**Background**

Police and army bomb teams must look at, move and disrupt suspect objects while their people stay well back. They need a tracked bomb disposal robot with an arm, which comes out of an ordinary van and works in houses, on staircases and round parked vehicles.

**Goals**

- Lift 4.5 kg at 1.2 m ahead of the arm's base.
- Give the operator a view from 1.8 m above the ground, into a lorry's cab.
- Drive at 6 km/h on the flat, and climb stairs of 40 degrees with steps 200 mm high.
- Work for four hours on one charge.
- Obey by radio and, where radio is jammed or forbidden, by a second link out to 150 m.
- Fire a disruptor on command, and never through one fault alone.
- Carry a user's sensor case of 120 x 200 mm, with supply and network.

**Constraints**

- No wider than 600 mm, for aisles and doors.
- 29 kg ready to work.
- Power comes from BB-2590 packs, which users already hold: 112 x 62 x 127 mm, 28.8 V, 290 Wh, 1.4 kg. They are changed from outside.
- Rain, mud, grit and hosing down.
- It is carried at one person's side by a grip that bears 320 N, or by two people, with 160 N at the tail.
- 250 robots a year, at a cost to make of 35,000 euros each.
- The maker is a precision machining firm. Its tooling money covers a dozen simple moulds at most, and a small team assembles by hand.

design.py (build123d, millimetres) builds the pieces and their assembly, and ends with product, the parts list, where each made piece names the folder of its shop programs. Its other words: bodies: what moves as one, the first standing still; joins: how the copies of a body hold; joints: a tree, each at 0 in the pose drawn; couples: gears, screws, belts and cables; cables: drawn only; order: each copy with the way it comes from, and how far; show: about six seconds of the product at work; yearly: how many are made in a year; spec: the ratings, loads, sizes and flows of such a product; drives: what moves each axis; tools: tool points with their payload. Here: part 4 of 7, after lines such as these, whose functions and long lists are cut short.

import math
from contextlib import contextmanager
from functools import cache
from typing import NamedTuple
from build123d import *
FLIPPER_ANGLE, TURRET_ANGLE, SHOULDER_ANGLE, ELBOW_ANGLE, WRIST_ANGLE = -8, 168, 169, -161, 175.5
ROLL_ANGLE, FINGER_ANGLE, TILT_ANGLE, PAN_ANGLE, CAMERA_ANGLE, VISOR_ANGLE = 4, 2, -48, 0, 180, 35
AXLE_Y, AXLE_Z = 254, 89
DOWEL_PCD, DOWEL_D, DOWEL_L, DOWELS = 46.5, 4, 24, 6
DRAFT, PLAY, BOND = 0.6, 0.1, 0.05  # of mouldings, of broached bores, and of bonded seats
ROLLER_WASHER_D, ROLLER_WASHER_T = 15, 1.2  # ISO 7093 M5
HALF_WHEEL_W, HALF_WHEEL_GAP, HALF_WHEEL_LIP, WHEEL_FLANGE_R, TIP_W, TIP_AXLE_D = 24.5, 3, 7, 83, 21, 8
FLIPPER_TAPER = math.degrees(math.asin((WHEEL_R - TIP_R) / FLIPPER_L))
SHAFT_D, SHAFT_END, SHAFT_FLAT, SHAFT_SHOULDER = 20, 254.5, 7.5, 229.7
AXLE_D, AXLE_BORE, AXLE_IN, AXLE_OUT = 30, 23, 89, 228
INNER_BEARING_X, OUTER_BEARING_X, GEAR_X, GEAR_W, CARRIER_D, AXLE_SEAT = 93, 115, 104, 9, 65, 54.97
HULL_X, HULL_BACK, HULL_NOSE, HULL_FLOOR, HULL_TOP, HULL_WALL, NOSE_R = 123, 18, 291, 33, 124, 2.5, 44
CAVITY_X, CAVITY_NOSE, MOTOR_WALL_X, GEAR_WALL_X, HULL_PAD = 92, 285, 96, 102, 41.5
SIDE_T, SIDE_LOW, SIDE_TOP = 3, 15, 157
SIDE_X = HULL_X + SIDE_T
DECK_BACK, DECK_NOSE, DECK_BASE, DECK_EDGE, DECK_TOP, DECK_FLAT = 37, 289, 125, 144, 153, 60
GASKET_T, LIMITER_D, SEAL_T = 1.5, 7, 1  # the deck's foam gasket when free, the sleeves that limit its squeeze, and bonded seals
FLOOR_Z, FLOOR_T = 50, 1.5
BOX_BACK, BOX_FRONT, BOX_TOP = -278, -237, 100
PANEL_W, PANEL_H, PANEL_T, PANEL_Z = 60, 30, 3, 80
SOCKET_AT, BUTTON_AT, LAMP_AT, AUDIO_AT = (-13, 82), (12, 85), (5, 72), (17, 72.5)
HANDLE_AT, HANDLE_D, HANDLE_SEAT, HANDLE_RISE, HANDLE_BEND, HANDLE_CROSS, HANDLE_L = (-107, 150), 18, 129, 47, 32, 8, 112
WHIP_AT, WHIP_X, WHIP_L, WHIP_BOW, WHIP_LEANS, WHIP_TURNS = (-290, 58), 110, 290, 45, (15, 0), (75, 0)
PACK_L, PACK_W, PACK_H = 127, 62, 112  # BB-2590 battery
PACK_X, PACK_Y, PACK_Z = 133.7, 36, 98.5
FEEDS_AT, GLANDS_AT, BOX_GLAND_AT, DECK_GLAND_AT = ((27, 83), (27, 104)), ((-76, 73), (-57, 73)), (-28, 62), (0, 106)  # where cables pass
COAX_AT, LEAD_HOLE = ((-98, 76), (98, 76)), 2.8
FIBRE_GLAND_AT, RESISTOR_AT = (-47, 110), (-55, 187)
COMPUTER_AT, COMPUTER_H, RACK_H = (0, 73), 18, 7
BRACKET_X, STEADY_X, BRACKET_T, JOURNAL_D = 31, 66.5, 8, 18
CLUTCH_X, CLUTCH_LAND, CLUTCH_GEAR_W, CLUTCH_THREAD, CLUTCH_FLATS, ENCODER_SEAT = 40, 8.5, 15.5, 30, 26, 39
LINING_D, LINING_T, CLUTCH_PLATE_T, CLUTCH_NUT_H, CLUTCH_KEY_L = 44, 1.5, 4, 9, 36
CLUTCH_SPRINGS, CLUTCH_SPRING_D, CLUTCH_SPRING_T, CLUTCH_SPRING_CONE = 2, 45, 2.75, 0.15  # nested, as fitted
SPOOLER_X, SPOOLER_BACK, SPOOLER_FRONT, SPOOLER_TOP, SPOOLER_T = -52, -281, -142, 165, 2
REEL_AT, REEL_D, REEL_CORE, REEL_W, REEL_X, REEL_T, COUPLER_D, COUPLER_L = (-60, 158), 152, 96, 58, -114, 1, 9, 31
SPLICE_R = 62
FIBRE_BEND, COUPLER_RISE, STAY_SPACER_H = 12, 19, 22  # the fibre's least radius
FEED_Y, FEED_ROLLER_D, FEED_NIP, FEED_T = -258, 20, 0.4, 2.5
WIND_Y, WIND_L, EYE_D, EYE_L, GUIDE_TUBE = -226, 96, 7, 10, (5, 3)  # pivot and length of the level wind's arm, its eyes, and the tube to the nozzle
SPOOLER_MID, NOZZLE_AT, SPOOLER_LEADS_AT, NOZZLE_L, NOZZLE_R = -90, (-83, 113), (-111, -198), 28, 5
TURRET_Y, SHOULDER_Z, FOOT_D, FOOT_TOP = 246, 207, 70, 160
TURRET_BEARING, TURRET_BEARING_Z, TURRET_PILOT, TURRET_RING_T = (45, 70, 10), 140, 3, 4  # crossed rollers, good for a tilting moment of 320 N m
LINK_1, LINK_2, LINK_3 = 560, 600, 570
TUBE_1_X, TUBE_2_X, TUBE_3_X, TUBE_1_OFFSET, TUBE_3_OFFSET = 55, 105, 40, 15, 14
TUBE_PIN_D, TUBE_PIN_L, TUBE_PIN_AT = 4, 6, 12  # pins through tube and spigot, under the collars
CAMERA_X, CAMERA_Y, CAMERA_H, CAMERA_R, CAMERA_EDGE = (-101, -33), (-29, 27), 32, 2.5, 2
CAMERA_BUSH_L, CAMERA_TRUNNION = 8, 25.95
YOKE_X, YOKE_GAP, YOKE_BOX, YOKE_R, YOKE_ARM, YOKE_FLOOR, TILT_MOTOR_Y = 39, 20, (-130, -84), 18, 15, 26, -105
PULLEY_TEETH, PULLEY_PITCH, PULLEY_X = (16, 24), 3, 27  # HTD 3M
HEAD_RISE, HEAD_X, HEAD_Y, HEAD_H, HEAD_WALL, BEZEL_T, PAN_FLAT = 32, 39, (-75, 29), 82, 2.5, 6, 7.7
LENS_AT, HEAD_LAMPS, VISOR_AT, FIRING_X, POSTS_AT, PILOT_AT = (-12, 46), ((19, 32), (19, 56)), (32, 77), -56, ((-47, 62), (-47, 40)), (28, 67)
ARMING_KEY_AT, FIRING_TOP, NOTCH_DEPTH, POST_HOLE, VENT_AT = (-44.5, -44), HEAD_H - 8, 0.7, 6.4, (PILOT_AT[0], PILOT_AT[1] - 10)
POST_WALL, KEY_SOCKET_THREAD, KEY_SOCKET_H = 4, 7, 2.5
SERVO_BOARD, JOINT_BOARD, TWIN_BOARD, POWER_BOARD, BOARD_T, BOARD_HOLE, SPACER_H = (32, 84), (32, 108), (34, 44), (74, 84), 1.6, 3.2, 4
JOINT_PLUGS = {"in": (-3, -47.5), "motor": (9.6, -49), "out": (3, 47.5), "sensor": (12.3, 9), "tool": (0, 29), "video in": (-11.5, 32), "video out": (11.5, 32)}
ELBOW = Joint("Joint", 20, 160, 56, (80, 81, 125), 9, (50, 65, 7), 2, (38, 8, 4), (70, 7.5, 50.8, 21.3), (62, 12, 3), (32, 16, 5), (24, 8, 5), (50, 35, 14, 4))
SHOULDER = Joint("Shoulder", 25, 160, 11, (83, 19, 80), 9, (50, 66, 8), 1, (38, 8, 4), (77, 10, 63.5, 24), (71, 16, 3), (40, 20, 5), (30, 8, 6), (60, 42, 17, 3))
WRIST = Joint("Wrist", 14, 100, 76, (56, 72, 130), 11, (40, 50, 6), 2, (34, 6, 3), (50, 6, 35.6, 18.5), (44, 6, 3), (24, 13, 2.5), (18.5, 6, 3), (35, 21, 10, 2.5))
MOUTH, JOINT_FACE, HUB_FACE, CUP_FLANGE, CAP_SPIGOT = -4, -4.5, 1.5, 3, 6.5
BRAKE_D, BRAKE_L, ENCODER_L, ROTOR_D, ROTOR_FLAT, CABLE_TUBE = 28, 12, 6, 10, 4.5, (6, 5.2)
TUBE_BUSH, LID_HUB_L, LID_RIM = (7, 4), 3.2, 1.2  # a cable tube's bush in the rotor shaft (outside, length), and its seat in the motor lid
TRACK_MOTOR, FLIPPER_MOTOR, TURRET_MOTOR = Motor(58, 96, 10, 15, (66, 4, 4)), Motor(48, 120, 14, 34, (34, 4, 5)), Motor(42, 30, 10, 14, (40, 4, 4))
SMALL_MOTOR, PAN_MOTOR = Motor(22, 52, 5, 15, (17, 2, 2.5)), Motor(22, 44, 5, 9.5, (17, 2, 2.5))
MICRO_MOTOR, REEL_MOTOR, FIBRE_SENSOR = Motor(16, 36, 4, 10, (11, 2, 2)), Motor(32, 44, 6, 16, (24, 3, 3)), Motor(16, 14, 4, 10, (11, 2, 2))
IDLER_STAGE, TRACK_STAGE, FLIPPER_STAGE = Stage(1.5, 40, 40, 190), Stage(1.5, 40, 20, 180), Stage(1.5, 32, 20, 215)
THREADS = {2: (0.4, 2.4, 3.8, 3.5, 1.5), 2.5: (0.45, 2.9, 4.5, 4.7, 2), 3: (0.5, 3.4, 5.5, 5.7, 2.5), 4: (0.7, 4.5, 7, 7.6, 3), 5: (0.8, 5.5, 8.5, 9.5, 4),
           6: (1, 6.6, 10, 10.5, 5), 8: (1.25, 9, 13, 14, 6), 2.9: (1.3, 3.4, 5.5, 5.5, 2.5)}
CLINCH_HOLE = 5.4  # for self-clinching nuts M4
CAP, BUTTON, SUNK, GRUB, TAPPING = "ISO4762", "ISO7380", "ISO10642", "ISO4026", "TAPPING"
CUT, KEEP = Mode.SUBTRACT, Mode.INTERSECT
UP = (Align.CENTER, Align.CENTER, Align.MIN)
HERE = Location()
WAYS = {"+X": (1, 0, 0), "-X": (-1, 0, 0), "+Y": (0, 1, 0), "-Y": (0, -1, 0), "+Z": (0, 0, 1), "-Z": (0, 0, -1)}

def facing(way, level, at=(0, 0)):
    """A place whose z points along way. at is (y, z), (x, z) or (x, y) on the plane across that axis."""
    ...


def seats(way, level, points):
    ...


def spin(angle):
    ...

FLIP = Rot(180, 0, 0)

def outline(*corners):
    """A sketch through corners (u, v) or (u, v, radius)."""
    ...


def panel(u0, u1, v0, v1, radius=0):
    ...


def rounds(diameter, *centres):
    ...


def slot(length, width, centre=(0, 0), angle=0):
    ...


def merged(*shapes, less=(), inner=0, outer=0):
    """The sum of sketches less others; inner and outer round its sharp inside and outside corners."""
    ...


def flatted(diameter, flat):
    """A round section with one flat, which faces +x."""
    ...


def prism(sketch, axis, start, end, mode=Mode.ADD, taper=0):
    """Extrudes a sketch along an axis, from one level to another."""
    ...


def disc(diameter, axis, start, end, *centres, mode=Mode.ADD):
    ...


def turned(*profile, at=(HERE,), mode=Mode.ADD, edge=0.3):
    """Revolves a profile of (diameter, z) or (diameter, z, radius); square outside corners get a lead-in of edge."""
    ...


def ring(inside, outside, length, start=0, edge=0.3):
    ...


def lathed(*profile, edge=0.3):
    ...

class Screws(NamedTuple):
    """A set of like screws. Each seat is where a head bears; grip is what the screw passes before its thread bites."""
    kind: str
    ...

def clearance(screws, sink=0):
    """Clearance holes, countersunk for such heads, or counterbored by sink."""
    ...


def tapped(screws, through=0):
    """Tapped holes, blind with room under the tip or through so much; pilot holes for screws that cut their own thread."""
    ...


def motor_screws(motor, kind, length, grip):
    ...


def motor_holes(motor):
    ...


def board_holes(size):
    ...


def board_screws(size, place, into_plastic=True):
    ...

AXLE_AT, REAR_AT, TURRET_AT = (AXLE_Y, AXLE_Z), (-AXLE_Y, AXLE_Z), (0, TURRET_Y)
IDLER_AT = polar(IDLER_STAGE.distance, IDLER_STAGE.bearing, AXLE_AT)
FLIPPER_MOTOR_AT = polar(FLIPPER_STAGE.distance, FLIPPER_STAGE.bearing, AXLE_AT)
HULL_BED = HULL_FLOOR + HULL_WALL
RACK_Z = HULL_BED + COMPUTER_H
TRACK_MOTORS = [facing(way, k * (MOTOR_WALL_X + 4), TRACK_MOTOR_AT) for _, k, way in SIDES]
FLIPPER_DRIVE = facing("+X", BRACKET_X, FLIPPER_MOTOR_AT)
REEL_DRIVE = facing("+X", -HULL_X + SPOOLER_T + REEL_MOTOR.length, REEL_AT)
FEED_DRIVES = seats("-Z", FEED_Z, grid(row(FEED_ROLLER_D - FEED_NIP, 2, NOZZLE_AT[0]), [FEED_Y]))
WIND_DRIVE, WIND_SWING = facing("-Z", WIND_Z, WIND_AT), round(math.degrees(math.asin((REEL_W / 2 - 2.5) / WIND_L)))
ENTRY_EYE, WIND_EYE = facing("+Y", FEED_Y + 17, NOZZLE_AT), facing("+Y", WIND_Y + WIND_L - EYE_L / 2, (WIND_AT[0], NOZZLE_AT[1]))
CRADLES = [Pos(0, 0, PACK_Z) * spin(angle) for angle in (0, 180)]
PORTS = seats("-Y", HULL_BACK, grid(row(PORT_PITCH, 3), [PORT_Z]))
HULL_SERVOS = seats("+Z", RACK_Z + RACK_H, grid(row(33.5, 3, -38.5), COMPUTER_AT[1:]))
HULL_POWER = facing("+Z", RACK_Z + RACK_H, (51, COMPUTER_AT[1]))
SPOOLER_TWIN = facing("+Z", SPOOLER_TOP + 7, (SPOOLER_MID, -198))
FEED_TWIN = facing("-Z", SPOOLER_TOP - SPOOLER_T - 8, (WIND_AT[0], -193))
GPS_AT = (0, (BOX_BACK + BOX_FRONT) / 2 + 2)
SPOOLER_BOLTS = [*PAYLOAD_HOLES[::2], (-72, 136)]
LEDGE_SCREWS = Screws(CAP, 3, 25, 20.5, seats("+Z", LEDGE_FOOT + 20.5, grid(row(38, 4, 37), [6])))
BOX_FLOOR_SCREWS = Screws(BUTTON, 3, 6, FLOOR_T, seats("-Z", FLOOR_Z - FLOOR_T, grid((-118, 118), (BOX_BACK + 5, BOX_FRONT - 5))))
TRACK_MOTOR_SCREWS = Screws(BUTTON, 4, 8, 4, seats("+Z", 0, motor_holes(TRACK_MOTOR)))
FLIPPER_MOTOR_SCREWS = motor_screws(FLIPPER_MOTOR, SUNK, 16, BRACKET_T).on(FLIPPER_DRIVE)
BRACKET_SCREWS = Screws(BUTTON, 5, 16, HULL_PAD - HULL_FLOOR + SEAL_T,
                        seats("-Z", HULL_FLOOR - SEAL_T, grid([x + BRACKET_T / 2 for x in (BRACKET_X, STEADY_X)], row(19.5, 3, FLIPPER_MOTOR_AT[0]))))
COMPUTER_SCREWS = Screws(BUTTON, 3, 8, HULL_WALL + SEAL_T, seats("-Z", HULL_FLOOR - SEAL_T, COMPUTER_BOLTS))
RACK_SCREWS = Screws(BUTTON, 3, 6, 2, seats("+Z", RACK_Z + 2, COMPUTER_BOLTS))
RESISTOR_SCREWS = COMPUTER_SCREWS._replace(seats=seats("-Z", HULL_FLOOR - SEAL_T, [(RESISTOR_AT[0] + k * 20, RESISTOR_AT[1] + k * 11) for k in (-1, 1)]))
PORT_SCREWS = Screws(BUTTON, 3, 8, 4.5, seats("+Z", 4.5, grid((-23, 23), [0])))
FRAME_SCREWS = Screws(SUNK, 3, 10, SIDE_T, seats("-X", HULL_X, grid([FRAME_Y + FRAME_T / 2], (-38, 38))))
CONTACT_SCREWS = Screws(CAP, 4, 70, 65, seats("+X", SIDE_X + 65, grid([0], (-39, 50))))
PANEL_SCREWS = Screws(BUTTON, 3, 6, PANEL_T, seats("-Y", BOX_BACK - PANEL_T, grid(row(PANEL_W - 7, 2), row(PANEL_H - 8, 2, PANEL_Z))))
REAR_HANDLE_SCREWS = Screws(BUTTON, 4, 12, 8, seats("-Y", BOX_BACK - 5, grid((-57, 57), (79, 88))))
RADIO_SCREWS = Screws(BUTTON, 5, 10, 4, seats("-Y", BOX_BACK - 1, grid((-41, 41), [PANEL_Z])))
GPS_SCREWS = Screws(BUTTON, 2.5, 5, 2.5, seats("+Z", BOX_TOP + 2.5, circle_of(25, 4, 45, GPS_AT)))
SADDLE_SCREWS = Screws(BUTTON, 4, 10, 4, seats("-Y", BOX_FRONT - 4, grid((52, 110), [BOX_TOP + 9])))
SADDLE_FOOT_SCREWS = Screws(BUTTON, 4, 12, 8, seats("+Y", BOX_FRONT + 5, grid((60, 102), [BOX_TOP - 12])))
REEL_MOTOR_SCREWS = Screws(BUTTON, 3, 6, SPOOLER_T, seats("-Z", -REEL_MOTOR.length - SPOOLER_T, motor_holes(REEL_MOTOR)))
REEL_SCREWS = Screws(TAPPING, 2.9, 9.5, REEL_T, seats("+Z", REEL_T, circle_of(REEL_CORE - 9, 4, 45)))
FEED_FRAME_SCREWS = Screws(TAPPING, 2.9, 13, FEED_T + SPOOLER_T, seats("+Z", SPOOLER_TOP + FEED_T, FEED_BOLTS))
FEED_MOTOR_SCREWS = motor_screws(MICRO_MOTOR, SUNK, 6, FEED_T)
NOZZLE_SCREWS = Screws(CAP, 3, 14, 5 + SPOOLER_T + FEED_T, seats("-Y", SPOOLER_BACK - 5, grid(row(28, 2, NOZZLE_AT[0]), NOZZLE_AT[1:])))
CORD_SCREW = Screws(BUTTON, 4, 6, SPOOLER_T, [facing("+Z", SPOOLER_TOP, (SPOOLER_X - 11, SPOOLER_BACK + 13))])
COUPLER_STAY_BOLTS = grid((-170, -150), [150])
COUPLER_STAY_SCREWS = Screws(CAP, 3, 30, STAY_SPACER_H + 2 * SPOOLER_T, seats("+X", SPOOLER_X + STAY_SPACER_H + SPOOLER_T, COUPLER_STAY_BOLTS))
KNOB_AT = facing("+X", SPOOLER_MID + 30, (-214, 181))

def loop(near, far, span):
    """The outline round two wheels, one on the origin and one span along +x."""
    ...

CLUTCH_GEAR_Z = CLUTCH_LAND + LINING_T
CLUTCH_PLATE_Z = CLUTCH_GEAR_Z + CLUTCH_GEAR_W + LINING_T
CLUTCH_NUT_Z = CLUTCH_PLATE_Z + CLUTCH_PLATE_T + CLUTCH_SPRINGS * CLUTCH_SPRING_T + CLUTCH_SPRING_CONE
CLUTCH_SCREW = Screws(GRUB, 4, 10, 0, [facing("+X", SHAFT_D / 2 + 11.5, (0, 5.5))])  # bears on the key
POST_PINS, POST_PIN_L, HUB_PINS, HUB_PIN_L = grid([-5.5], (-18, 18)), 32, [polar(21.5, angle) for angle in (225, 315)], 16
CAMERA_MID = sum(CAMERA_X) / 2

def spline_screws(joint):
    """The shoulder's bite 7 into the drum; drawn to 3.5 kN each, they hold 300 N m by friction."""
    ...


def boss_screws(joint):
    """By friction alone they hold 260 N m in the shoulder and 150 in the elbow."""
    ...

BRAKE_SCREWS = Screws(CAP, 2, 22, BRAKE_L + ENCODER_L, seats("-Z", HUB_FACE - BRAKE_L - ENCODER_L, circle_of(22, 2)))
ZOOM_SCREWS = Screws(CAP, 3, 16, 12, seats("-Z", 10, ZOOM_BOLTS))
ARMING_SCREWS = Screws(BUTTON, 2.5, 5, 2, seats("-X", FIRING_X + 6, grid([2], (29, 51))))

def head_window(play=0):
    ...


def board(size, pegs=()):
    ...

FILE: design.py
def make_servo_board():
    return board(SERVO_BOARD)


def make_joint_board():
    """With a hole for the peg of each plug that lies on it."""
    return board(JOINT_BOARD, [(JOINT_PLUGS[plug][0], JOINT_PLUGS[plug][1] + ahead) for plug, ahead in (("in", -1.7), ("motor", -0.4), ("out", 1.7))])


def make_twin_board():
    return board(TWIN_BOARD)


def make_power_board():
    return board(POWER_BOARD)


# ---------------------------------------------------------------- Standard parts
HEAD_NAMES = {CAP: "Cap screw M", BUTTON: "Button screw M", SUNK: "Countersunk screw M", GRUB: "Set screw M", TAPPING: "Tapping screw "}
BEARINGS = {  # bore, outside, width, type, grams where the shop doesn't stock it
    "Wheel bearing": (25, 37, 7, 6805, 0), "Tilt bearing": (12, 21, 5, 6801, 0), "Pan bearing": (17, 26, 5, 6803, 0), "Axle bearing": (30, 55, 9, 16006, 85),
    "Joint bearing": (50, 65, 7, 6810, 51), "Wrist bearing": (40, 50, 6, 6708, 23), "Rotor bearing": (10, 15, 4, 6700, 2),
    "Shoulder bearing": (50, 66, 8, "CRBS 508", 84), "Turret bearing": (*TURRET_BEARING, "RB 4510", 170)}
O_RINGS = {  # bore, cord
    "Turret O ring": (57.2, 1.5), "Joint O ring": (60.4, 2.5), "Wrist O ring": (45.4, 2.5), "Joint cap O ring": (67.3, 1.5), "Wrist cap O ring": (47.3, 1.5),
    "Shoulder O ring": (61.4, 2.5), "Shoulder cap O ring": (74.3, 1.5), "Post O ring": (17, 1.5), "Shaft O ring": (19.7, 1.8), "Visor O ring": (4, 1.5),
    "Camera O ring": (25.7, 1.5), "Terminal O ring": (3.7, 1.5), "Key socket O ring": (7, 1),
    "Roll O ring": (30.2, 1.5), "Worm O ring": (11.5, 1.5)}
CLIPS = {  # inside, outside, thickness, name
    "Front axle circlip": (28.6, 34, 1.5, "external spiral circlip 30 x 1.5 without lugs, for a DIN 471 groove"), "Circlip": (23.9, 29, 1.2, "external circlip DIN 471 25 x 1.2"),
    "Joint retaining ring": (62.5, 67, 1, "internal circlip, light series, 65 x 1"), "Wrist retaining ring": (47.5, 52, 1, "internal circlip, light series, 50 x 1"),
    "Shoulder retaining ring": (63.5, 68, 1, "internal circlip, light series, 66 x 1"), "E clip": (6, 12, 0.7, "DIN6799 6")}


def screw(kind, d, length):
    _, _, cap, button, key = THREADS[d]
    head = {CAP: [(d, 0), (cap, 0), (cap, d), (0, d)], SUNK: [(d, -0.62 * d), (2.24 * d, 0), (0, 0)], GRUB: [(d, 0), (0, 0)],
            BUTTON: [(d, 0), (button, 0), (button, 0.1 * d), (0.8 * button, 0.35 * d), (0.5 * button, 0.55 * d), (0, 0.55 * d)],
            TAPPING: [(d, 0), (button, 0), (button, 0.5 * d), (0.65 * button, 0.83 * d), (0, 0.83 * d)]}[kind]
    with BuildPart() as part:
        turned((0, -length), (d, -length), *head, edge=0.1 * d)
        with BuildSketch(Plane.XY.offset(head[-1][1])):
            RegularPolygon(key / 2 * {CAP: 1, GRUB: 0.6}.get(kind, 0.78), 6, major_radius=False)
        extrude(amount=-0.4 * d, mode=CUT)
    return part.part


def bearing_ring(name, inner):
    d, outside, width = BEARINGS[name][:3]
    land, rim = d + 0.32 * (outside - d), outside - 0.32 * (outside - d)
    if inner:
        return ring(d, land, width, edge=0)
    return lathed((outside, 0), (rim, 0), (rim, 0.3), (land + 0.08, 0.3), (land + 0.08, width - 0.3), (rim, width - 0.3), (rim, width), (outside, width), edge=0)


def o_ring(name):
    inside, cord = O_RINGS[name]
    with BuildPart() as part:
        Torus((inside + cord) / 2, cord / 2)
    return part.part


def clip(name):
    inside, outside, thickness, _ = CLIPS[name]
    with BuildPart() as part:
        prism(merged(rounds(outside), less=[rounds(inside), panel(0, outside, -2, 2)]), "Z", 0, thickness)
    return part.part


def key(length, height=4, depth=2):
    with BuildPart() as part:
        prism(slot(length, 6, angle=90), "X", -depth, height - depth)
    return part.part


def make_clutch_key():
    return key(CLUTCH_KEY_L, depth=2.5)


def make_short_key():
    return key(12)


def make_long_key():
    return key(22)


def make_board_spacer():
    return ring(3.2, 6, SPACER_H)


def make_stay_spacer():
    return ring(3.2, 8, STAY_SPACER_H)


def make_gasket_limiter():
    return ring(4.3, LIMITER_D, DECK_BASE - HULL_TOP, edge=0)


def make_bonded_seal_m3():
    return ring(3.6, 7.5, SEAL_T, edge=0)


def make_bonded_seal_m5():
    return ring(5.7, 9, SEAL_T, edge=0)


def make_bonded_seal_m6():
    return ring(6.7, 10, SEAL_T, edge=0)


def spring_pin(length):
    return ring(TUBE_PIN_D - 1.6, TUBE_PIN_D, length, -length, edge=0.2)


def make_tube_pin():
    return ring(0, TUBE_PIN_D, TUBE_PIN_L, -TUBE_PIN_L)


def make_post_pin():
    return spring_pin(POST_PIN_L)


def make_hub_pin():
    return spring_pin(HUB_PIN_L)


def make_finger_stud():
    return lathed((0, -6), (4.3, -6), (4.3, 0), (10, 0), (10, 4.5, 3.5), (0, 4.5), edge=0)


def make_dowel():
    return ring(0, DOWEL_D, DOWEL_L)


def make_visor_screw():
    with BuildPart() as part:
        turned((0, -7), (3, -7), (3, 0), (3.98, 0), (3.98, 4), (7, 4), (7, 7), (0, 7))
        with BuildSketch(Plane.XY.offset(7)):
            RegularPolygon(1, 6, major_radius=False)
        extrude(amount=-2, mode=CUT)
    return part.part


def nut(d, flats):
    with BuildPart() as part:
        with BuildSketch():
            RegularPolygon(flats / 2, 6, major_radius=False)
            Circle(d / 2, mode=CUT)
        extrude(amount=0.8 * d)
    return part.part


def make_nut_m3():
    return nut(3, 5.5)


def make_nut_m4():
    return nut(4, 7)


def make_washer_m5():
    return ring(5.3, 10, 1, edge=0)


def make_roller_washer():
    return ring(5.3, ROLLER_WASHER_D, ROLLER_WASHER_T, edge=0)


def make_clinch_nut():
    return lathed((4, -0.9), (CLINCH_HOLE, -0.9), (CLINCH_HOLE, 0), (7.9, 0), (7.9, 2), (4, 2), edge=0)


def make_clutch_nut():
    with BuildPart() as part:
        turned((CLUTCH_THREAD, 0), (45, 0), (45, 7), (38, 7), (38, CLUTCH_NUT_H), (CLUTCH_THREAD, CLUTCH_NUT_H))
        with PolarLocations(22.5, 4):
            Box(4, 5, 20, mode=CUT)
    return part.part


def make_clutch_spring():
    """3.45 high when free."""
    cone = [(CLUTCH_THREAD + 0.5, CLUTCH_SPRING_CONE), (CLUTCH_THREAD + 2.5, CLUTCH_SPRING_CONE), (CLUTCH_SPRING_D - 2, 0), (CLUTCH_SPRING_D, 0)]
    return lathed(*cone, *[(d, z + CLUTCH_SPRING_T) for d, z in reversed(cone)], edge=0)


def make_clutch_bush():
    return ring(CLUTCH_THREAD + 0.06, CLUTCH_THREAD + 2, 15, edge=0.2)


def make_steady_bush():
    return ring(JOURNAL_D + 0.06, JOURNAL_D + 2, BRACKET_T, edge=0.2)


def make_worm_bush():
    return lathed((6.03, -3), (8, -3), (8, 0), (12, 0), (12, 1), (6.03, 1), edge=0)


def make_axle_bush():
    return lathed((SHAFT_D + 0.06, -15), (AXLE_BORE, -15), (AXLE_BORE, 0), (29.9, 0), (29.9, 1.5), (SHAFT_D + 0.06, 1.5))


def make_idler_bush():
    return ring(10.02, 14, 16)


def make_tip_bush():
    return ring(TIP_AXLE_D + 0.06, 12, 12, -6)


def make_tube_bush():
    return ring(CABLE_TUBE[0] + 0.06, *TUBE_BUSH, edge=0.15)


def make_camera_bush():
    return ring(26.02, 28, CAMERA_BUSH_L)


def make_axle_seal():
    return lathed((34.8, 0), (37, 0), (37, 2.5), (43, 2.5), (43, 0), (45, 0), (45, 4), (35.6, 4), edge=0)


# ---------------------------------------------------------------- Bought units, by their outside
def thread(d, start, end, male=False, pitch=None):
    return {"male": male, "d": d, "pitch": pitch or THREADS[d][0], "from": list(start), "to": list(end)}


def threads_of(screws):
    return [thread(screws.d, *[(seat * Pos(0, 0, -depth)).position for depth in (screws.grip, screws.length + 0.6)]) for seat in screws.seats]


def mount_of(motor):
    """The tapped holes of a gearmotor."""
    return REEL_MOTOR_SCREWS if motor is REEL_MOTOR else motor_screws(motor, CAP, 1.9 * motor.bolts[2], 0)


def gearmotor(motor):
    with BuildPart() as case:
        if motor is TURRET_MOTOR:  # hypoid box, with motor and brake at its side
            prism(panel(-motor.d / 2, motor.d / 2, -motor.d / 2, motor.d / 2, 4), "Z", -motor.length, 0)
            disc(28, "X", -90, -motor.d / 2, (-7, -motor.length / 2))
        else:
            split, back = -0.45 * motor.length, -motor.length
            turned((0, 0), (motor.d, 0), (motor.d, split), (motor.d - 1, split - 0.5), (motor.d - 1, back), (0, back))
        if motor is TRACK_MOTOR:
            prism(merged(rounds(motor.d + 2), rounds(10, *motor_holes(motor))), "Z", -TRACK_MOTOR_SCREWS.grip, 0)
            clearance(TRACK_MOTOR_SCREWS)
        else:
            tapped(mount_of(motor))
        disc(motor.shaft + 0.06, "Z", -10, 0, mode=CUT)
    return case.part


def motor_shaft(motor):
    with BuildPart() as shaft:
        disc(motor.shaft, "Z", -9.95, 2.5)
        prism(flatted(motor.shaft, motor.flat), "Z", 2.5, motor.shaft_l)
    return shaft.part


MOTORS = {  # sizes, name, grams
    "Track gearmotor": (TRACK_MOTOR, "brushless planetary gear motor 58 mm, 24 V 300 W, 15 to 1, 5.3 N m at 490 rpm, 7.6 N m peak, 610 rpm at 28.8 V, with brake and encoder", 890),
    "Flipper gearmotor": (FLIPPER_MOTOR, "brushless planetary gear motor 48 mm, 24 V 100 W, 375 to 1, 16 rpm, 39 N m, 65 N m peak, with brake and encoder", 830),
    "Turret gearmotor": (TURRET_MOTOR, "right-angle hypoid and planetary gear motor, 24 V 40 W, 400 to 1, 16 rpm, 15 N m at 1.7 A, 22 N m peak at 2.5 A, with power-off brake and encoder", 370),
    "Roll gearmotor": (SMALL_MOTOR, "planetary gear motor 22 mm, 24 V 20 W, 231 to 1, 3 N m, 5.8 N m peak, with encoder", 105),
    "Grip gearmotor": (SMALL_MOTOR, "planetary gear motor 22 mm, 24 V 5 W, 270 to 1, 2.1 N m, 3 N m peak, with brake and encoder", 100),
    "Tilt gearmotor": (SMALL_MOTOR, "planetary gear motor 22 mm, 24 V 5 W, 270 to 1, 2.1 N m, 3 N m peak, with brake and encoder", 100),
    "Pan gearmotor": (PAN_MOTOR, "planetary gear motor 22 mm, 24 V 5 W, 231 to 1, 1.3 N m, 2.5 N m peak, with encoder", 80),
    "Micro gearmotor": (MICRO_MOTOR, "planetary gear motor 16 mm, 24 V 2 W, 370 to 1, 0.3 N m, with absolute two-wire encoder on its output", 35),
    "Feed gearmotor": (MICRO_MOTOR, "planetary gear motor 16 mm, 24 V 5 W, 4.4 to 1, 2500 rpm, 0.02 N m", 32),
    "Reel gearmotor": (REEL_MOTOR, "planetary gear motor 32 mm, 24 V 15 W, 12 to 1, 525 rpm, 0.25 N m, rear mount", 140),
    "Fibre encoder": (FIBRE_SENSOR, "rotary encoder 16 mm, 3.3 V, 256 steps", 12)}


def circular_spline(joint):
    with BuildPart() as spline:
        add(ring(joint.spline[2] + 0.1, joint.spline[0] - 0.02, joint.spline[1], joint.seat))
        clearance(spline_screws(joint))
    return spline.part


def flexspline(joint):
    (boss, inside, thick), pitch, low = joint.boss, joint.spline[2] - 0.1, joint.hub_top
    with BuildPart() as cup:
        turned((inside, low), (pitch - 4, low), (pitch - 0.6, low + 2), (pitch - 0.6, joint.seat - 1), (pitch, joint.seat), (pitch, joint.top), (pitch - 1.6, joint.top), (pitch - 1.6, low + 2.2),
               (pitch - 4.4, low + 0.5), (boss, low + 0.5), (boss, low + thick), (inside, low + thick), edge=0)
        clearance(boss_screws(joint))
    return cup.part


def wave_screw(joint):
    return Screws(GRUB, 3, 4, 0, [facing("+X", 9.45, (0, joint.seat - 3))])


def wave_generator(joint):
    rim = joint.spline[2] - 1.8
    with BuildPart() as plug:
        turned((11 + BOND, joint.seat - 6), (18.9, joint.seat - 6), (18.9, joint.seat), (rim, joint.seat), (rim, joint.top), (rim - 3, joint.top), (rim - 3, joint.top - 1.5),
               (0.75 * rim, joint.top - 1.5), (0.75 * rim, joint.top), (11 + BOND, joint.top), edge=0)
        tapped(wave_screw(joint), through=5)
    return plug.part

def stator(joint):
    (outside, gap, stack, winding), z = joint.motor, joint.stack
    return lathed((gap + 0.6, z - winding), (outside - 3.5, z - winding, 1.5), (outside - 3.5, z), (outside, z), (outside, z + stack), (outside - 3.5, z + stack),
                  (outside - 3.5, z + stack + winding, 1.5), (gap + 0.6, z + stack + winding), (gap, z + stack), (gap, z), edge=0)


def rotor(joint):
    return ring(ROTOR_D + 0.04, joint.motor[1] - 1, joint.motor[2], joint.stack)


def make_shoulder_circular_spline():
    return circular_spline(SHOULDER)


def make_joint_circular_spline():
    return circular_spline(ELBOW)


def make_wrist_circular_spline():
    return circular_spline(WRIST)


def make_shoulder_flexspline():
    return flexspline(SHOULDER)


def make_joint_flexspline():
    return flexspline(ELBOW)


def make_wrist_flexspline():
    return flexspline(WRIST)


def make_shoulder_wave_generator():
    return wave_generator(SHOULDER)


def make_joint_wave_generator():
    return wave_generator(ELBOW)


def make_wrist_wave_generator():
    return wave_generator(WRIST)


def make_shoulder_stator():
    return stator(SHOULDER)


def make_joint_stator():
    return stator(ELBOW)


def make_wrist_stator():
    return stator(WRIST)


def make_shoulder_rotor():
    return rotor(SHOULDER)


def make_joint_rotor():
    return rotor(ELBOW)


def make_wrist_rotor():
    return rotor(WRIST)


def make_brake():
    """Its disc rides on the rotor shaft, with an air gap all round."""
    low = HUB_FACE - BRAKE_L
    with BuildPart() as brake:
        turned((14.4, low), (BRAKE_D, low), (BRAKE_D, HUB_FACE), (14.4, HUB_FACE), (14.4, low + 8), (18.8, low + 8), (18.8, low + 5), (14.4, low + 5), edge=0)
        clearance(BRAKE_SCREWS)
    return brake.part


def make_brake_disc():
    low = HUB_FACE - BRAKE_L
    with BuildPart() as hub:
        turned((0, low + 1), (13.4, low + 1), (13.4, low + 5.1), (18, low + 5.1), (18, low + 7.9), (13.4, low + 7.9), (13.4, HUB_FACE - 1), (0, HUB_FACE - 1), edge=0)
        prism(flatted(ROTOR_D + PLAY, ROTOR_FLAT + PLAY / 2), "Z", low, HUB_FACE, CUT)
    return hub.part


def make_joint_encoder():
    with BuildPart() as reader:
        add(ring(17.4, BRAKE_D, ENCODER_L, HUB_FACE - BRAKE_L - ENCODER_L))
        clearance(BRAKE_SCREWS)
    return reader.part


def make_rotor_encoder_ring():
    return ring(ROTOR_D + BOND, 17, 2.4, HUB_FACE - BRAKE_L - 2.7, edge=0)


def make_output_encoder_ring():
    return ring(CABLE_TUBE[0] + 0.04, 17, 2.4, HUB_FACE - BRAKE_L - ENCODER_L + 0.2, edge=0)


def make_flipper_encoder_ring():
    return ring(ENCODER_SEAT + BOND, 50, 3, edge=0)


def make_flipper_encoder():
    with BuildPart() as reader:
        Box(10, 10, 13, align=UP)
    return reader.part


def make_slip_ring():
    return lathed((0, 0), (22, 0), (22, -22), (8.1, -22), (8.1, -6), (0, -6))


def make_slip_ring_stub():
    return ring(0, 8, 26, -32.1)


def make_pan_slip_ring():
    return lathed((0, 0), (12.5, 0), (12.5, -16), (5.1, -16), (5.1, -4), (0, -4))


def make_pan_slip_ring_stub():
    return ring(0, 5, 17, -21.1)


def pulley_radius(count):
    return count * PULLEY_PITCH / (2 * math.pi) - 0.38


def pulley(count, shaft, flat):
    with BuildPart() as part:
        prism(merged(rounds(2 * pulley_radius(count)), less=[flatted(shaft, flat)]), "Z", 0, 10)
        prism(merged(rounds(shaft + 2.5), less=[flatted(shaft, flat)]), "Z", -0.9, 0)
    return part.part


def make_motor_pulley():
    return pulley(PULLEY_TEETH[0], SMALL_MOTOR.shaft + BOND, SMALL_MOTOR.flat + BOND / 2)


def make_tilt_pulley():
    return pulley(PULLEY_TEETH[1], 12 + BOND, 5.5 + BOND / 2)


def make_tilt_belt():
    small, large = map(pulley_radius, PULLEY_TEETH)
    with BuildPart() as part:
        prism(merged(loop(large + 1.2, small + 1.2, -TILT_MOTOR_Y), less=[loop(large, small, -TILT_MOTOR_Y)]), "Z", 0.5, 9.5)
    return part.part


def make_battery():
    with BuildPart() as pack:
        prism(panel(PACK_X, PACK_X + PACK_W, -PACK_H / 2, PACK_H / 2, 4), "Y", PACK_Y, PACK_Y + PACK_L)
    return pack.part


def make_battery_socket():
    return ring(0, 20, 10, -10)


def make_computer():
    y = COMPUTER_AT[1]
    with BuildPart() as computer:
        prism(panel(-89, 89, y - 43, y + 43, 8), "Z", HULL_BED, RACK_Z)
        tapped(COMPUTER_SCREWS)
        tapped(RACK_SCREWS)
    return computer.part


def make_brake_resistor():
    x, y = RESISTOR_AT
    with BuildPart() as resistor:
        prism(outline((y - 8, HULL_BED), (y + 8, HULL_BED), (y + 8, HULL_BED + 15, 4), (y - 8, HULL_BED + 15, 4)), "X", x - 25, x + 25)
        prism(panel(x - 25, x + 25, y - 15, y + 15, 2), "Z", HULL_BED, HULL_BED + 3)
        tapped(RESISTOR_SCREWS, through=3)
    return resistor.part


def make_radio():
    with BuildPart() as radio:
        prism(panel(-50, 50, FLOOR_Z + 20, BOX_TOP - 10, 3), "Y", BOX_BACK + 21, BOX_FRONT - 5)
        disc(10, "Y", BOX_BACK + 3, BOX_BACK + 21, *[(seat.position.X, seat.position.Z) for seat in RADIO_SCREWS.seats])
        tapped(RADIO_SCREWS)
    return radio.part


def make_satellite_antenna():
    with BuildPart() as patch:
        disc(33, "Z", BOX_TOP, BOX_TOP + GPS_SCREWS.grip, GPS_AT)
        clearance(GPS_SCREWS)
    return patch.part


def make_compass():
    with BuildPart() as module:
        Box(28, 28, 12, align=UP)
    return module.part


def make_payload_socket():
    with BuildPart() as socket:
        prism(slot(33.9, 8.9), "Z", -3.9, 0)
        prism(slot(37, 12), "Z", 0, 2.5)
    return socket.part


def panel_part(thread_d, head, height):
    return lathed((0, -9), (thread_d, -9), (thread_d, 0), (head, 0), (head, height / 2), (0.8 * head, height / 2), (0.8 * head, height, height / 4), (0, height))


def make_cable_gland():
    return lathed((6.2, -7), (12, -7), (12, 0), (16, 0), (16, 4), (13, 4), (13, 6), (15, 6), (15, 16, 3), (6.2, 16))


def make_small_gland():
    return lathed((4.2, -5), (8, -5), (8, 0), (12, 0), (12, 3), (9.5, 3), (9.5, 5), (11.5, 5), (11.5, 14, 2), (4.2, 14))


def make_feed_grommet():
    return ring(WRIST.feed_d - 0.8, WRIST.feed_d, 8, edge=0)


def make_wide_feed_grommet():
    return ring(ELBOW.feed_d - 0.8, ELBOW.feed_d, 8, edge=0)


def make_harness_grommet():
    return ring(6, 8, 8, edge=0)


def make_coax_grommet():
    return ring(2, 3, 6, edge=0)


def make_camera_grommet():
    """Lines the hole in the turret camera's trunnion, and sweeps the slot in the post's cap."""
    return ring(2, LEAD_HOLE, 24, edge=0)


def make_lead_grommet():
    return ring(2, LEAD_HOLE, 16, edge=0)


def make_tether_socket():
    return panel_part(12, 16, 10)


def make_stop_button():
    return panel_part(12, 15, 7)


def make_audio_socket():
    return panel_part(6, 8, 6)


def make_pilot_lamp():
    return panel_part(6, 8, 5)


def make_vent_plug():
    return lathed((0, -4), (6, -4), (6, 0), (8, 0), (8, 4, 2), (0, 4))


def make_red_terminal():
    return lathed((0, -10), (4, -10), (4, 0), (13, 0), (13, 3), (8, 3), (8, 5), (13, 5), (11.5, 18, 1.5), (0, 18))


def make_black_terminal():
    return make_red_terminal()


def make_terminal_bush():
    return lathed((4.1, -1), (POST_HOLE - 0.1, -1), (POST_HOLE - 0.1, 0), (11, 0), (11, 1), (4.1, 1), edge=0)


def make_arming_unit():
    top = FIRING_TOP - 2.1
    with BuildPart() as unit:
        prism(panel(-51, 9, top - 58, top, 2), "X", FIRING_X + 8, FIRING_X + 20)
        disc(5.4, "Z", top - 10, top, ARMING_KEY_AT, mode=CUT)
        tapped(ARMING_SCREWS)
    return unit.part


def make_key_socket():
    """Blind, and sealed to the wall by an O-ring under its flange."""
    d, h = KEY_SOCKET_THREAD, KEY_SOCKET_H
    return lathed((0, -11.5), (5, -11.5), (5, -2), (d, -2), (d, 0.8), (9.6, 0.8), (9.6, 0), (10.6, 0), (10.6, h), (5, h), (5, h - 2.6), (3.2, h - 2.6), (3.2, h - 11.5), (0, h - 11.5), edge=0)


def make_arming_key():
    with BuildPart() as part:
        turned((0, -11), (3, -11), (3, -2), (5, -2), (5, 0), (8, 0), (8, 7), (0, 7))
        with Locations(facing("+X", 0, (0, 11))):
            Torus(7, 0.6)
    return part.part


def make_tilt_encoder_ring():
    return ring(14.5 + BOND, 20, 1.3, edge=0)


def make_tilt_encoder():
    with BuildPart() as reader:
        Box(5, 6, 3, align=UP)
    return reader.part


def make_whip_antenna():
    with BuildPart() as whip:
        loft([rounds(13 - 6 * t).face().moved(Pos(0, WHIP_BOW * t * t, WHIP_L * t)) for t in (0, 0.25, 0.5, 0.75, 1)])
        disc(6, "Z", -12, 0)
    return whip.part


def make_handle_grip():
    return lathed((HANDLE_D - 0.2, 0), (30, 0, 3), (30, HANDLE_L, 6), (0, HANDLE_L), (0, HANDLE_L - 4), (HANDLE_D - 0.2, HANDLE_L - 4), edge=0)


def make_fibre_pack():
    turns = 9
    lay = [(REEL_D - 10 - 2.5 * (k % 2), 0.1 + k * (REEL_W - 0.2) / (2 * turns)) for k in range(2 * turns + 1)]
    return lathed((REEL_CORE, 0.1), *lay, (REEL_CORE, REEL_W - 0.1), edge=0)


def make_fibre_coupler():
    return lathed((0, -4), (7, -4), (7, 5), (5, 5), (5, 12), (0, 12))


def make_fibre_coupler_stator():
    return lathed((0, 12.1), (5.06, 12.1), (5.06, 5.1), (COUPLER_D, 5.1), (COUPLER_D, 18), (6, 18), (5, COUPLER_L), (0, COUPLER_L))


def make_fibre_eye():
    """Its bore flares both ways at the fibre's least radius."""
    half, waist = EYE_L / 2, 1.25
    section = merged(panel(0, EYE_D / 2, -half, half), panel(0, EYE_D / 2 + 1, half - 1, half)) & rounds(2 * FIBRE_BEND, (waist + FIBRE_BEND, 0))
    with BuildPart() as eye:
        revolve(section.moved(Location(Plane.XZ)).faces(), Axis.Z)
    return eye.part


def make_guide_tube():
    """From the nozzle's throat into the rollers' nip."""
    return ring(*GUIDE_TUBE[::-1], FEED_Y - 7.5 - SPOOLER_BACK + 18, -18, edge=0)


def make_fibre_splice():
    return lathed((0, -15), (3, -15), (5, -7), (5, 7), (3, 15), (0, 15))


def make_feed_roller():
    with BuildPart() as roller:
        prism(merged(rounds(FEED_ROLLER_D), less=[flatted(MICRO_MOTOR.shaft + BOND, MICRO_MOTOR.flat + BOND / 2)]), "Z", 3.5, 14.5)
    return roller.part


def make_spooler_knob():
    return lathed((0, -9), (4, -9), (4, 0), (22, 0), (22, 7, 2), (0, 7))


def make_zoom_camera():
    x, z = LENS_AT
    with BuildPart() as camera:
        prism(panel(x - 22, x + 22, z - 24, z + 24, 3), "Y", -53, 16)
        disc(36, "Y", 16, HEAD_Y[1] - HEAD_WALL - 0.5, LENS_AT)
        tapped(ZOOM_SCREWS)
    return camera.part


def make_small_camera():
    return lathed((0, -16), (14.1, -16), (14.1, 0), (10, 0), (8, -1), (0, -0.5))


def make_led_lamp():
    return lathed((0, -12), (14.1, -12), (14.1, 0), (12, 0), (5, -3), (0, -1.5))


def make_head_window():
    with BuildPart() as glass:
        prism(head_window(0.1), "Y", HEAD_Y[1], HEAD_Y[1] + 3)
    return glass.part


def make_camera_window():
    with BuildPart() as glass:
        prism(panel(CAMERA_MID - 26, CAMERA_MID + 26, -11, 11, 3), "Y", CAMERA_Y[1] + 2, CAMERA_Y[1] + 3.5)
    return glass.part


TURRET = Pos(0, TURRET_Y, SHOULDER_Z) * spin(TURRET_ANGLE)
CAMERA = TURRET * Rot(CAMERA_ANGLE, 0, 0)
UPPER_ARM = TURRET * Rot(SHOULDER_ANGLE, 0, 0)
UPPER_END = UPPER_ARM * Pos(0, LINK_1, 0)
FOREARM = UPPER_END * Rot(ELBOW_ANGLE, 0, 0)
FOREARM_END = FOREARM * Pos(0, LINK_2, 0)
HEAD_ARM = FOREARM_END * Rot(WRIST_ANGLE, 0, 0) * Pos(TUBE_3_X, 0, -TUBE_3_OFFSET) * Rot(0, 180, 0)
GRIPPER = HEAD_ARM * Rot(0, ROLL_ANGLE, 0)
NECK = HEAD_ARM * Pos(0, LINK_3, 0)
BARREL = NECK * Rot(TILT_ANGLE, 0, 0)
HEAD = BARREL * Pos(0, 0, HEAD_RISE) * spin(PAN_ANGLE)
VISOR = HEAD * Pos(0, *VISOR_AT) * Rot(VISOR_ANGLE, 0, 0)
SHAFT = facing("+X", 0, AXLE_AT) * spin(FLIPPER_ANGLE)
REEL = facing("+X", REEL_X, REEL_AT)

# ---------------------------------------------------------------- Assembly, step by step
PLACES, BODIES, JOINS, ORDER, FASTENERS, JOINTS, COUPLES, DRIVES = {}, {"hull": []}, [], [], {}, [], [], []
BENCHES = [ORDER]
FLIPPERS_DOWN = {"flippers": round(-FLIPPER_TAPER - FLIPPER_ANGLE, 1)}  # the arm unfolds from the base out, over flippers that lie on the ground
ARM_RAISED = {**FLIPPERS_DOWN, "turret": -TURRET_ANGLE, "shoulder": 90 - SHOULDER_ANGLE}


def along(place, way):
    return [round(v, 6) for v in (place * Pos(WAYS.get(way, way))).position - place.position]


def copy_of(piece, body, place, **joins):
    PLACES.setdefault(piece, []).append(place)
    name = f"{piece}-{len(PLACES[piece])}"
    BODIES.setdefault(body, []).append(name)
    JOINS.extend([name, other, how] for how, other in joins.items())
    return name


def step(names, place, way, travel):
    """way is a direction in the frame of place, a list of moves, or how a band is laid in place."""
    if isinstance(way, list):
        move = {"path": [along(place, leg) for leg in way]}
    elif way in WAYS:
        move = {"from": along(place, way), "travel": travel}
    else:
        move = {"in_place": way}
    BENCHES[-1].append({"put": names, **(move if BENCHES[-1] else {})})


def put(piece, body, place=HERE, way="+Z", travel=120, **joins):
    name = copy_of(piece, body, place, **joins)
    step([name], place, way, travel)
    return name


@contextmanager
def bench(name, place=HERE, way="+Z", travel=150):
    """What is put inside is built aside, and then goes in as one."""
    BENCHES.append([])
    yield
    steps = BENCHES.pop()
    BENCHES[-1].append({"group": name, "steps": steps})
    step(["@" + name], place, way, travel)


def fasten(screws, body, *places):
    piece = f"{HEAD_NAMES[screws.kind]}{screws.d:g}x{screws.length:g}"
    FASTENERS[piece] = screws[:3]
    ways = {}
    for seat in screws.on(*places or [HERE]).seats:
        ways.setdefault(tuple(along(seat, "+Z")), []).append(seat)
    for alike in ways.values():
        step([copy_of(piece, body, seat) for seat in alike], alike[0], "+Z", screws.length + 10)


def put_all(piece, body, places, travel, **joins):
    """Like pieces that come the same way."""
    step([copy_of(piece, body, place, **joins) for place in places], places[0], "+Z", travel)


def bolt(screws, body):
    """Screws with nuts, where a wall is too thin for a thread."""
    fasten(screws, body)
    put_all(f"Nut M{screws.d}", body, [seat * Pos(0, 0, -screws.grip) * FLIP for seat in screws.seats], screws.length - screws.grip + 0.5)


def fasten_sealed(screws):
    put_all(f"Bonded seal M{screws.d}", "hull", [seat * Pos(0, 0, -SEAL_T) for seat in screws.seats], 10)
    fasten(screws, "hull")


def put_bearing(kind, place, inner_body, outer_body, way="+Z", shaft=None, housing=None):
    """Where the seat of a bearing, bush or pin is drawn nominal, its tolerance class makes the press fit"""
    rings = [copy_of(f"{kind} {ring_name}", body, place, **({"press": seat} if seat else {})) for ring_name, body, seat in (("inner", inner_body, shaft), ("outer", outer_body, housing))]
    step(rings, place, way, 80)
    return rings


def put_motor(kind, place, body, shaft_body, angle=0, way="-Z", **joins):
    unit = [copy_of(kind, body, place, **joins), copy_of(kind + " shaft", shaft_body, place * spin(angle))]
    step(unit, place, way, 60)
    return unit


def put_board(kind, size, body, place, spacers=False):
    for at in board_holes(size) * spacers:
        put("Board spacer", body, place * Pos(*at, -SPACER_H))
    put(kind, body, place)
    fasten(board_screws(size, place, not spacers), body)


def put_belt(label, side, body, place):
    """Endless, and run onto its wheels from the side while they are turned"""
    with bench(f"{side} {label.lower()} belt", place, "wound"):
        winding = put(f"{label} cord", body, place)
        band = put(f"{label} belt", body, place, "poured", overmould=winding)
    return band


def put_wheel(kind, name, body, place, way="+Z", travel=120):
    """Comes from the mould with its sleeve in it."""
    with bench(f"{name} moulding", place, way, travel):
        sleeve = put({"Main": "Wheel sleeve", "Flipper": "Flipper sleeve"}[kind], body, place)
        wheel = put(f"{kind} wheel", body, place, overmould=sleeve)
    return wheel, sleeve


def hinge(name, on, moves, place, way="+Z", limits=None, drawn=0, **more):
    span = {"range": [limit - drawn for limit in limits]} if limits else {}
    JOINTS.append({"name": name, "type": "hinge", "on": on, "moves": moves, "at": list(place.position), "axis": along(place, way), **span, **more})


def follower(name, on, place, leader, ratio, between, way="+Z", **more):
    hinge(name, on, name, place, way)
    COUPLES.append({"follows": name, "drive": leader, "between": between, **({"ratio": ratio} if ratio else {}), **more})


def drive(joint, unit, rated, peak, speed, brake=False):
    DRIVES.append({"joint": joint, "by": unit, "rated": rated, "peak": peak, "speed": speed, "brake": brake})


def meshing(stage, wheel_angle):
    """The angle at which a pinion's gap faces its wheel's tooth."""
    return stage.bearing + 180 + 180 / stage.pinion - (stage.bearing - wheel_angle) * stage.ratio


def build_hull():
    hull = put("Hull", "hull")
    put("Payload ledge", "hull")
    fasten(LEDGE_SCREWS, "hull")
    for port in PORTS:
        put("Payload socket", "hull", port, glue=hull)
        put("Port cap", "hull", port)
    fasten(PORT_SCREWS, "hull", *PORTS)
    for seat in seats("-Y", HULL_BACK, GLANDS_AT):
        put("Cable gland", "hull", seat)
    put("Small gland", "hull", facing("-Y", HULL_BACK, FIBRE_GLAND_AT))
    with bench("electronics"):
        put("Computer", "hull")
        put("Board rack", "hull")
        fasten(RACK_SCREWS, "hull")
        for place in HULL_SERVOS:
            put_board("Servo board", SERVO_BOARD, "hull", place)
        put_board("Power board", POWER_BOARD, "hull", HULL_POWER)
    fasten_sealed(COMPUTER_SCREWS)
    put("Flipper encoder", "hull", Pos(CLUTCH_X, AXLE_Y + 20, HULL_FLOOR + 21), glue=hull)
    put("Brake resistor", "hull")
    fasten_sealed(RESISTOR_SCREWS)


def build_flipper_drive():
    clutch, angle = SHAFT * Pos(0, 0, CLUTCH_X) * spin(90), meshing(FLIPPER_STAGE, FLIPPER_ANGLE)
    with bench("flipper drive", way=[(0, -8, 3), (0, 0, 150)]):
        put("Flipper bracket", "hull")
        motor = put_motor("Flipper gearmotor", FLIPPER_DRIVE, "hull", "flipper pinion", angle)
        fasten(FLIPPER_MOTOR_SCREWS, "hull")
        small = put("Flipper pinion", "flipper pinion", FLIPPER_DRIVE * spin(angle), glue=motor[1])
        steady = put("Pinion steady", "hull", way="+X")
        put("Steady bush", "hull", facing("+X", STEADY_X, FLIPPER_MOTOR_AT), press=steady)
    fasten_sealed(BRACKET_SCREWS)
    with bench("slip clutch", way=[(0, 1.4, 1.6), (0, 0, 120)]):
        hub = put("Clutch hub", "flippers", clutch)
        put("Clutch lining", "flippers", clutch * Pos(0, 0, CLUTCH_LAND))
        with bench("clutch gear", clutch):
            gear = put("Clutch gear", "flippers", clutch)
            put("Clutch bush", "flippers", clutch * Pos(0, 0, CLUTCH_GEAR_Z + 0.25), "-Z", press=gear)
        springs = [("Clutch spring", CLUTCH_PLATE_Z + CLUTCH_PLATE_T + k * CLUTCH_SPRING_T) for k in range(CLUTCH_SPRINGS)]
        for piece, z in (("Clutch lining", CLUTCH_PLATE_Z - LINING_T), ("Clutch plate", CLUTCH_PLATE_Z), *springs, ("Clutch nut", CLUTCH_NUT_Z)):
            put(piece, "flippers", clutch * Pos(0, 0, z))
        put("Flipper encoder ring", "flippers", clutch, "-Z", glue=hub)
    put("Flipper shaft", "flippers", SHAFT, "-Z", 500)
    put("Clutch key", "flippers", clutch * Pos(SHAFT_D / 2, 0, CLUTCH_KEY_L / 2 + 1), [(0, 0, -CLUTCH_KEY_L - 1.5), (60, 0, 0)])
    fasten(CLUTCH_SCREW, "flippers", clutch)
    hinge("flippers", "hull", "flippers", SHAFT)
    follower("flipper pinion", "hull", FLIPPER_DRIVE, "flippers", FLIPPER_STAGE.ratio, [small, gear])
    drive("flippers", motor, 60, 85, 60, True)


def build_rear_box():
    put("Rear box", "hull")
    put_all("Lead grommet", "hull", seats("-Y", BOX_BACK + 15.5, COAX_AT), 20, glue="Rear box-1")
    put("Rear panel", "hull", way="-Y")
    fasten(PANEL_SCREWS, "hull")
    for piece, screws, way in (("Rear handle", REAR_HANDLE_SCREWS, "-Y"), ("Saddle foot", SADDLE_FOOT_SCREWS, "+Y")):
        put(piece, "hull", way=way)
        bolt(screws, "hull")
    put("Radio", "hull", way="-Z")
    put_all("Washer M5", "hull", [seat * Pos(0, 0, -1) for seat in RADIO_SCREWS.seats], 10)
    fasten(RADIO_SCREWS, "hull")
    put("Cable gland", "hull", facing("+Y", BOX_FRONT, BOX_GLAND_AT))
    for piece, screws, way in (("Satellite antenna", GPS_SCREWS, "+Z"), ("Arm saddle", SADDLE_SCREWS, "+Z"), ("Bay floor", BOX_FLOOR_SCREWS, "-Z")):
        put(piece, "hull", way=way)
        fasten(screws, "hull")
    for piece, at in (("Tether socket", SOCKET_AT), ("Stop button", BUTTON_AT), ("Pilot lamp", LAMP_AT), ("Audio socket", AUDIO_AT)):
        put(piece, "hull", facing("-Y", BOX_BACK - PANEL_T, at), travel=15)


def build_spooler():
    frame = put("Spooler frame", "hull")
    put_all("Clinch nut", "hull", seats("+X", SPOOLER_T - HULL_X, SPOOLER_BOLTS), 10, press=frame)
    bolt(CORD_SCREW, "hull")
    with bench("feed head", way="-Z"):
        head, units = put("Feed head", "hull"), []
        put("Fibre eye", "hull", ENTRY_EYE, travel=15, glue=head)
        for kind, body, place in zip(("Feed gearmotor", "Fibre encoder", "Micro gearmotor"), ("fibre feed", "fibre idler", "level wind"), (*FEED_DRIVES, WIND_DRIVE)):
            units.append(put_motor(kind, place, "hull", body))
            fasten(FEED_MOTOR_SCREWS, "hull", place)
        put_board("Twin board", TWIN_BOARD, "hull", FEED_TWIN)
    put("Feed frame", "hull")
    fasten(FEED_FRAME_SCREWS, "hull")
    with bench("nozzle", way="-Y", travel=40):
        nozzle = put("Fibre nozzle", "hull")
        put("Guide tube", "hull", facing("+Y", SPOOLER_BACK, NOZZLE_AT), glue=nozzle)
    bolt(NOZZLE_SCREWS, "hull")
    rollers = [put("Feed roller", body, place, travel=20, glue=unit[1]) for body, place, unit in zip(("fibre feed", "fibre idler"), FEED_DRIVES, units)]
    with bench("level wind", way="-Z"):
        arm = put("Level wind arm", "level wind", glue=units[2][1])
        put("Fibre eye", "level wind", WIND_EYE, glue=arm)
    put("Harness grommet", "hull", Pos(*SPOOLER_LEADS_AT, SPOOLER_TOP - 4), glue=frame)
    put_board("Twin board", TWIN_BOARD, "hull", SPOOLER_TWIN)
    put("Feed cover", "hull")
    put("Spooler knob", "hull", KNOB_AT)
    hinge("level wind", "hull", "level wind", WIND_DRIVE, limits=(-WIND_SWING, WIND_SWING))
    drive("level wind", units[2], 0.3, 0.5, 60)
    hinge("fibre feed", "hull", "fibre feed", FEED_DRIVES[0])
    follower("fibre idler", "hull", FEED_DRIVES[1], "fibre feed", None, rollers[::-1], friction=True)
    drive("fibre feed", units[0], 0.02, 0.05, 15000)
    motor = put_motor("Reel gearmotor", REEL_DRIVE, "hull", "reel", way="+Z")
    fasten(REEL_MOTOR_SCREWS, "hull", REEL_DRIVE)
    with bench("reel", REEL):
        core = put("Reel drum", "reel", REEL, glue=motor[1])
        put("Fibre pack", "reel", REEL)
        for face in (REEL * FLIP, REEL * Pos(0, 0, REEL_W)):
            flange = put("Reel flange", "reel", face)
            fasten(REEL_SCREWS, "reel", face)
    put("Fibre splice", "reel", REEL * facing("+X", 0, (SPLICE_R, REEL_W + REEL_T + 2.5)), "+Y", 20, glue=flange)
    at = REEL * Pos(0, 0, REEL_W + COUPLER_RISE)
    coupler = [copy_of("Fibre coupler", "reel", at, glue=core), copy_of("Fibre coupler stator", "hull", at)]
    step(coupler, at, "+Z", 30)
    put_all("Stay spacer", "hull", seats("+X", SPOOLER_X, COUPLER_STAY_BOLTS), 20)
    put("Coupler stay", "hull", way="+X", glue=coupler[1])
    bolt(COUPLER_STAY_SCREWS, "hull")
    hinge("reel", "hull", "reel", REEL_DRIVE)
    drive("reel", motor, 0.25, 0.7, 3150)

def build_gear_train(side, k, way):
    """Motor, idler and inner bearing in the hull's flank, and the side plate over them."""
    idler_angle = meshing(IDLER_STAGE, 0)
    motor_at, idler_at, angle = TRACK_MOTORS[k < 0], facing(way, 0, IDLER_AT), k * meshing(TRACK_STAGE, idler_angle)
    inner, _ = put_bearing("Axle bearing", facing(way, k * INNER_BEARING_X, AXLE_AT), f"{side} track", "hull", housing="Hull-1")
    with bench(f"{side} track motor", motor_at):
        motor = put_motor("Track gearmotor", motor_at, "hull", f"{side} track pinion", angle)
        small = put("Track pinion", f"{side} track pinion", motor_at * spin(angle), glue=motor[1])
    fasten(TRACK_MOTOR_SCREWS, "hull", motor_at)
    put_all("Harness grommet", "hull", seats(way, k * (CAVITY_X - 3), FEEDS_AT), 40, glue="Hull-1")
    put("Idler pin", "hull", idler_at, press="Hull-1")
    with bench(f"{side} idler", idler_at):
        idler = put("Idler gear", f"{side} idler", idler_at * spin(k * idler_angle))
        put("Idler bush", f"{side} idler", idler_at * Pos(0, 0, GEAR_X), "-Z", press=idler)
    with bench(f"{side} side", way=way, travel=200):
        plate = put(f"{side.capitalize()} side plate", "hull")
        put_all("Clinch nut", "hull", [seat * Pos(0, 0, -CONTACT_SCREWS.grip - SIDE_T) * FLIP for seat in CONTACT_SCREWS.on(CRADLES[k < 0]).seats], 10, press=plate)
        put_all("Small gland", "hull", seats(way, k * SIDE_X, FEEDS_AT), 20)
        for turn in (HERE, FLIP):
            put("Cradle frame", "hull", CRADLES[k < 0] * turn, "+X")
            fasten(FRAME_SCREWS, "hull", CRADLES[k < 0] * turn)
    drive(f"{side} track", motor, 10, 14.5, 1830, True)  # 250 N of pull from both, where a slope of 45 degrees asks 230
    return inner, idler, small
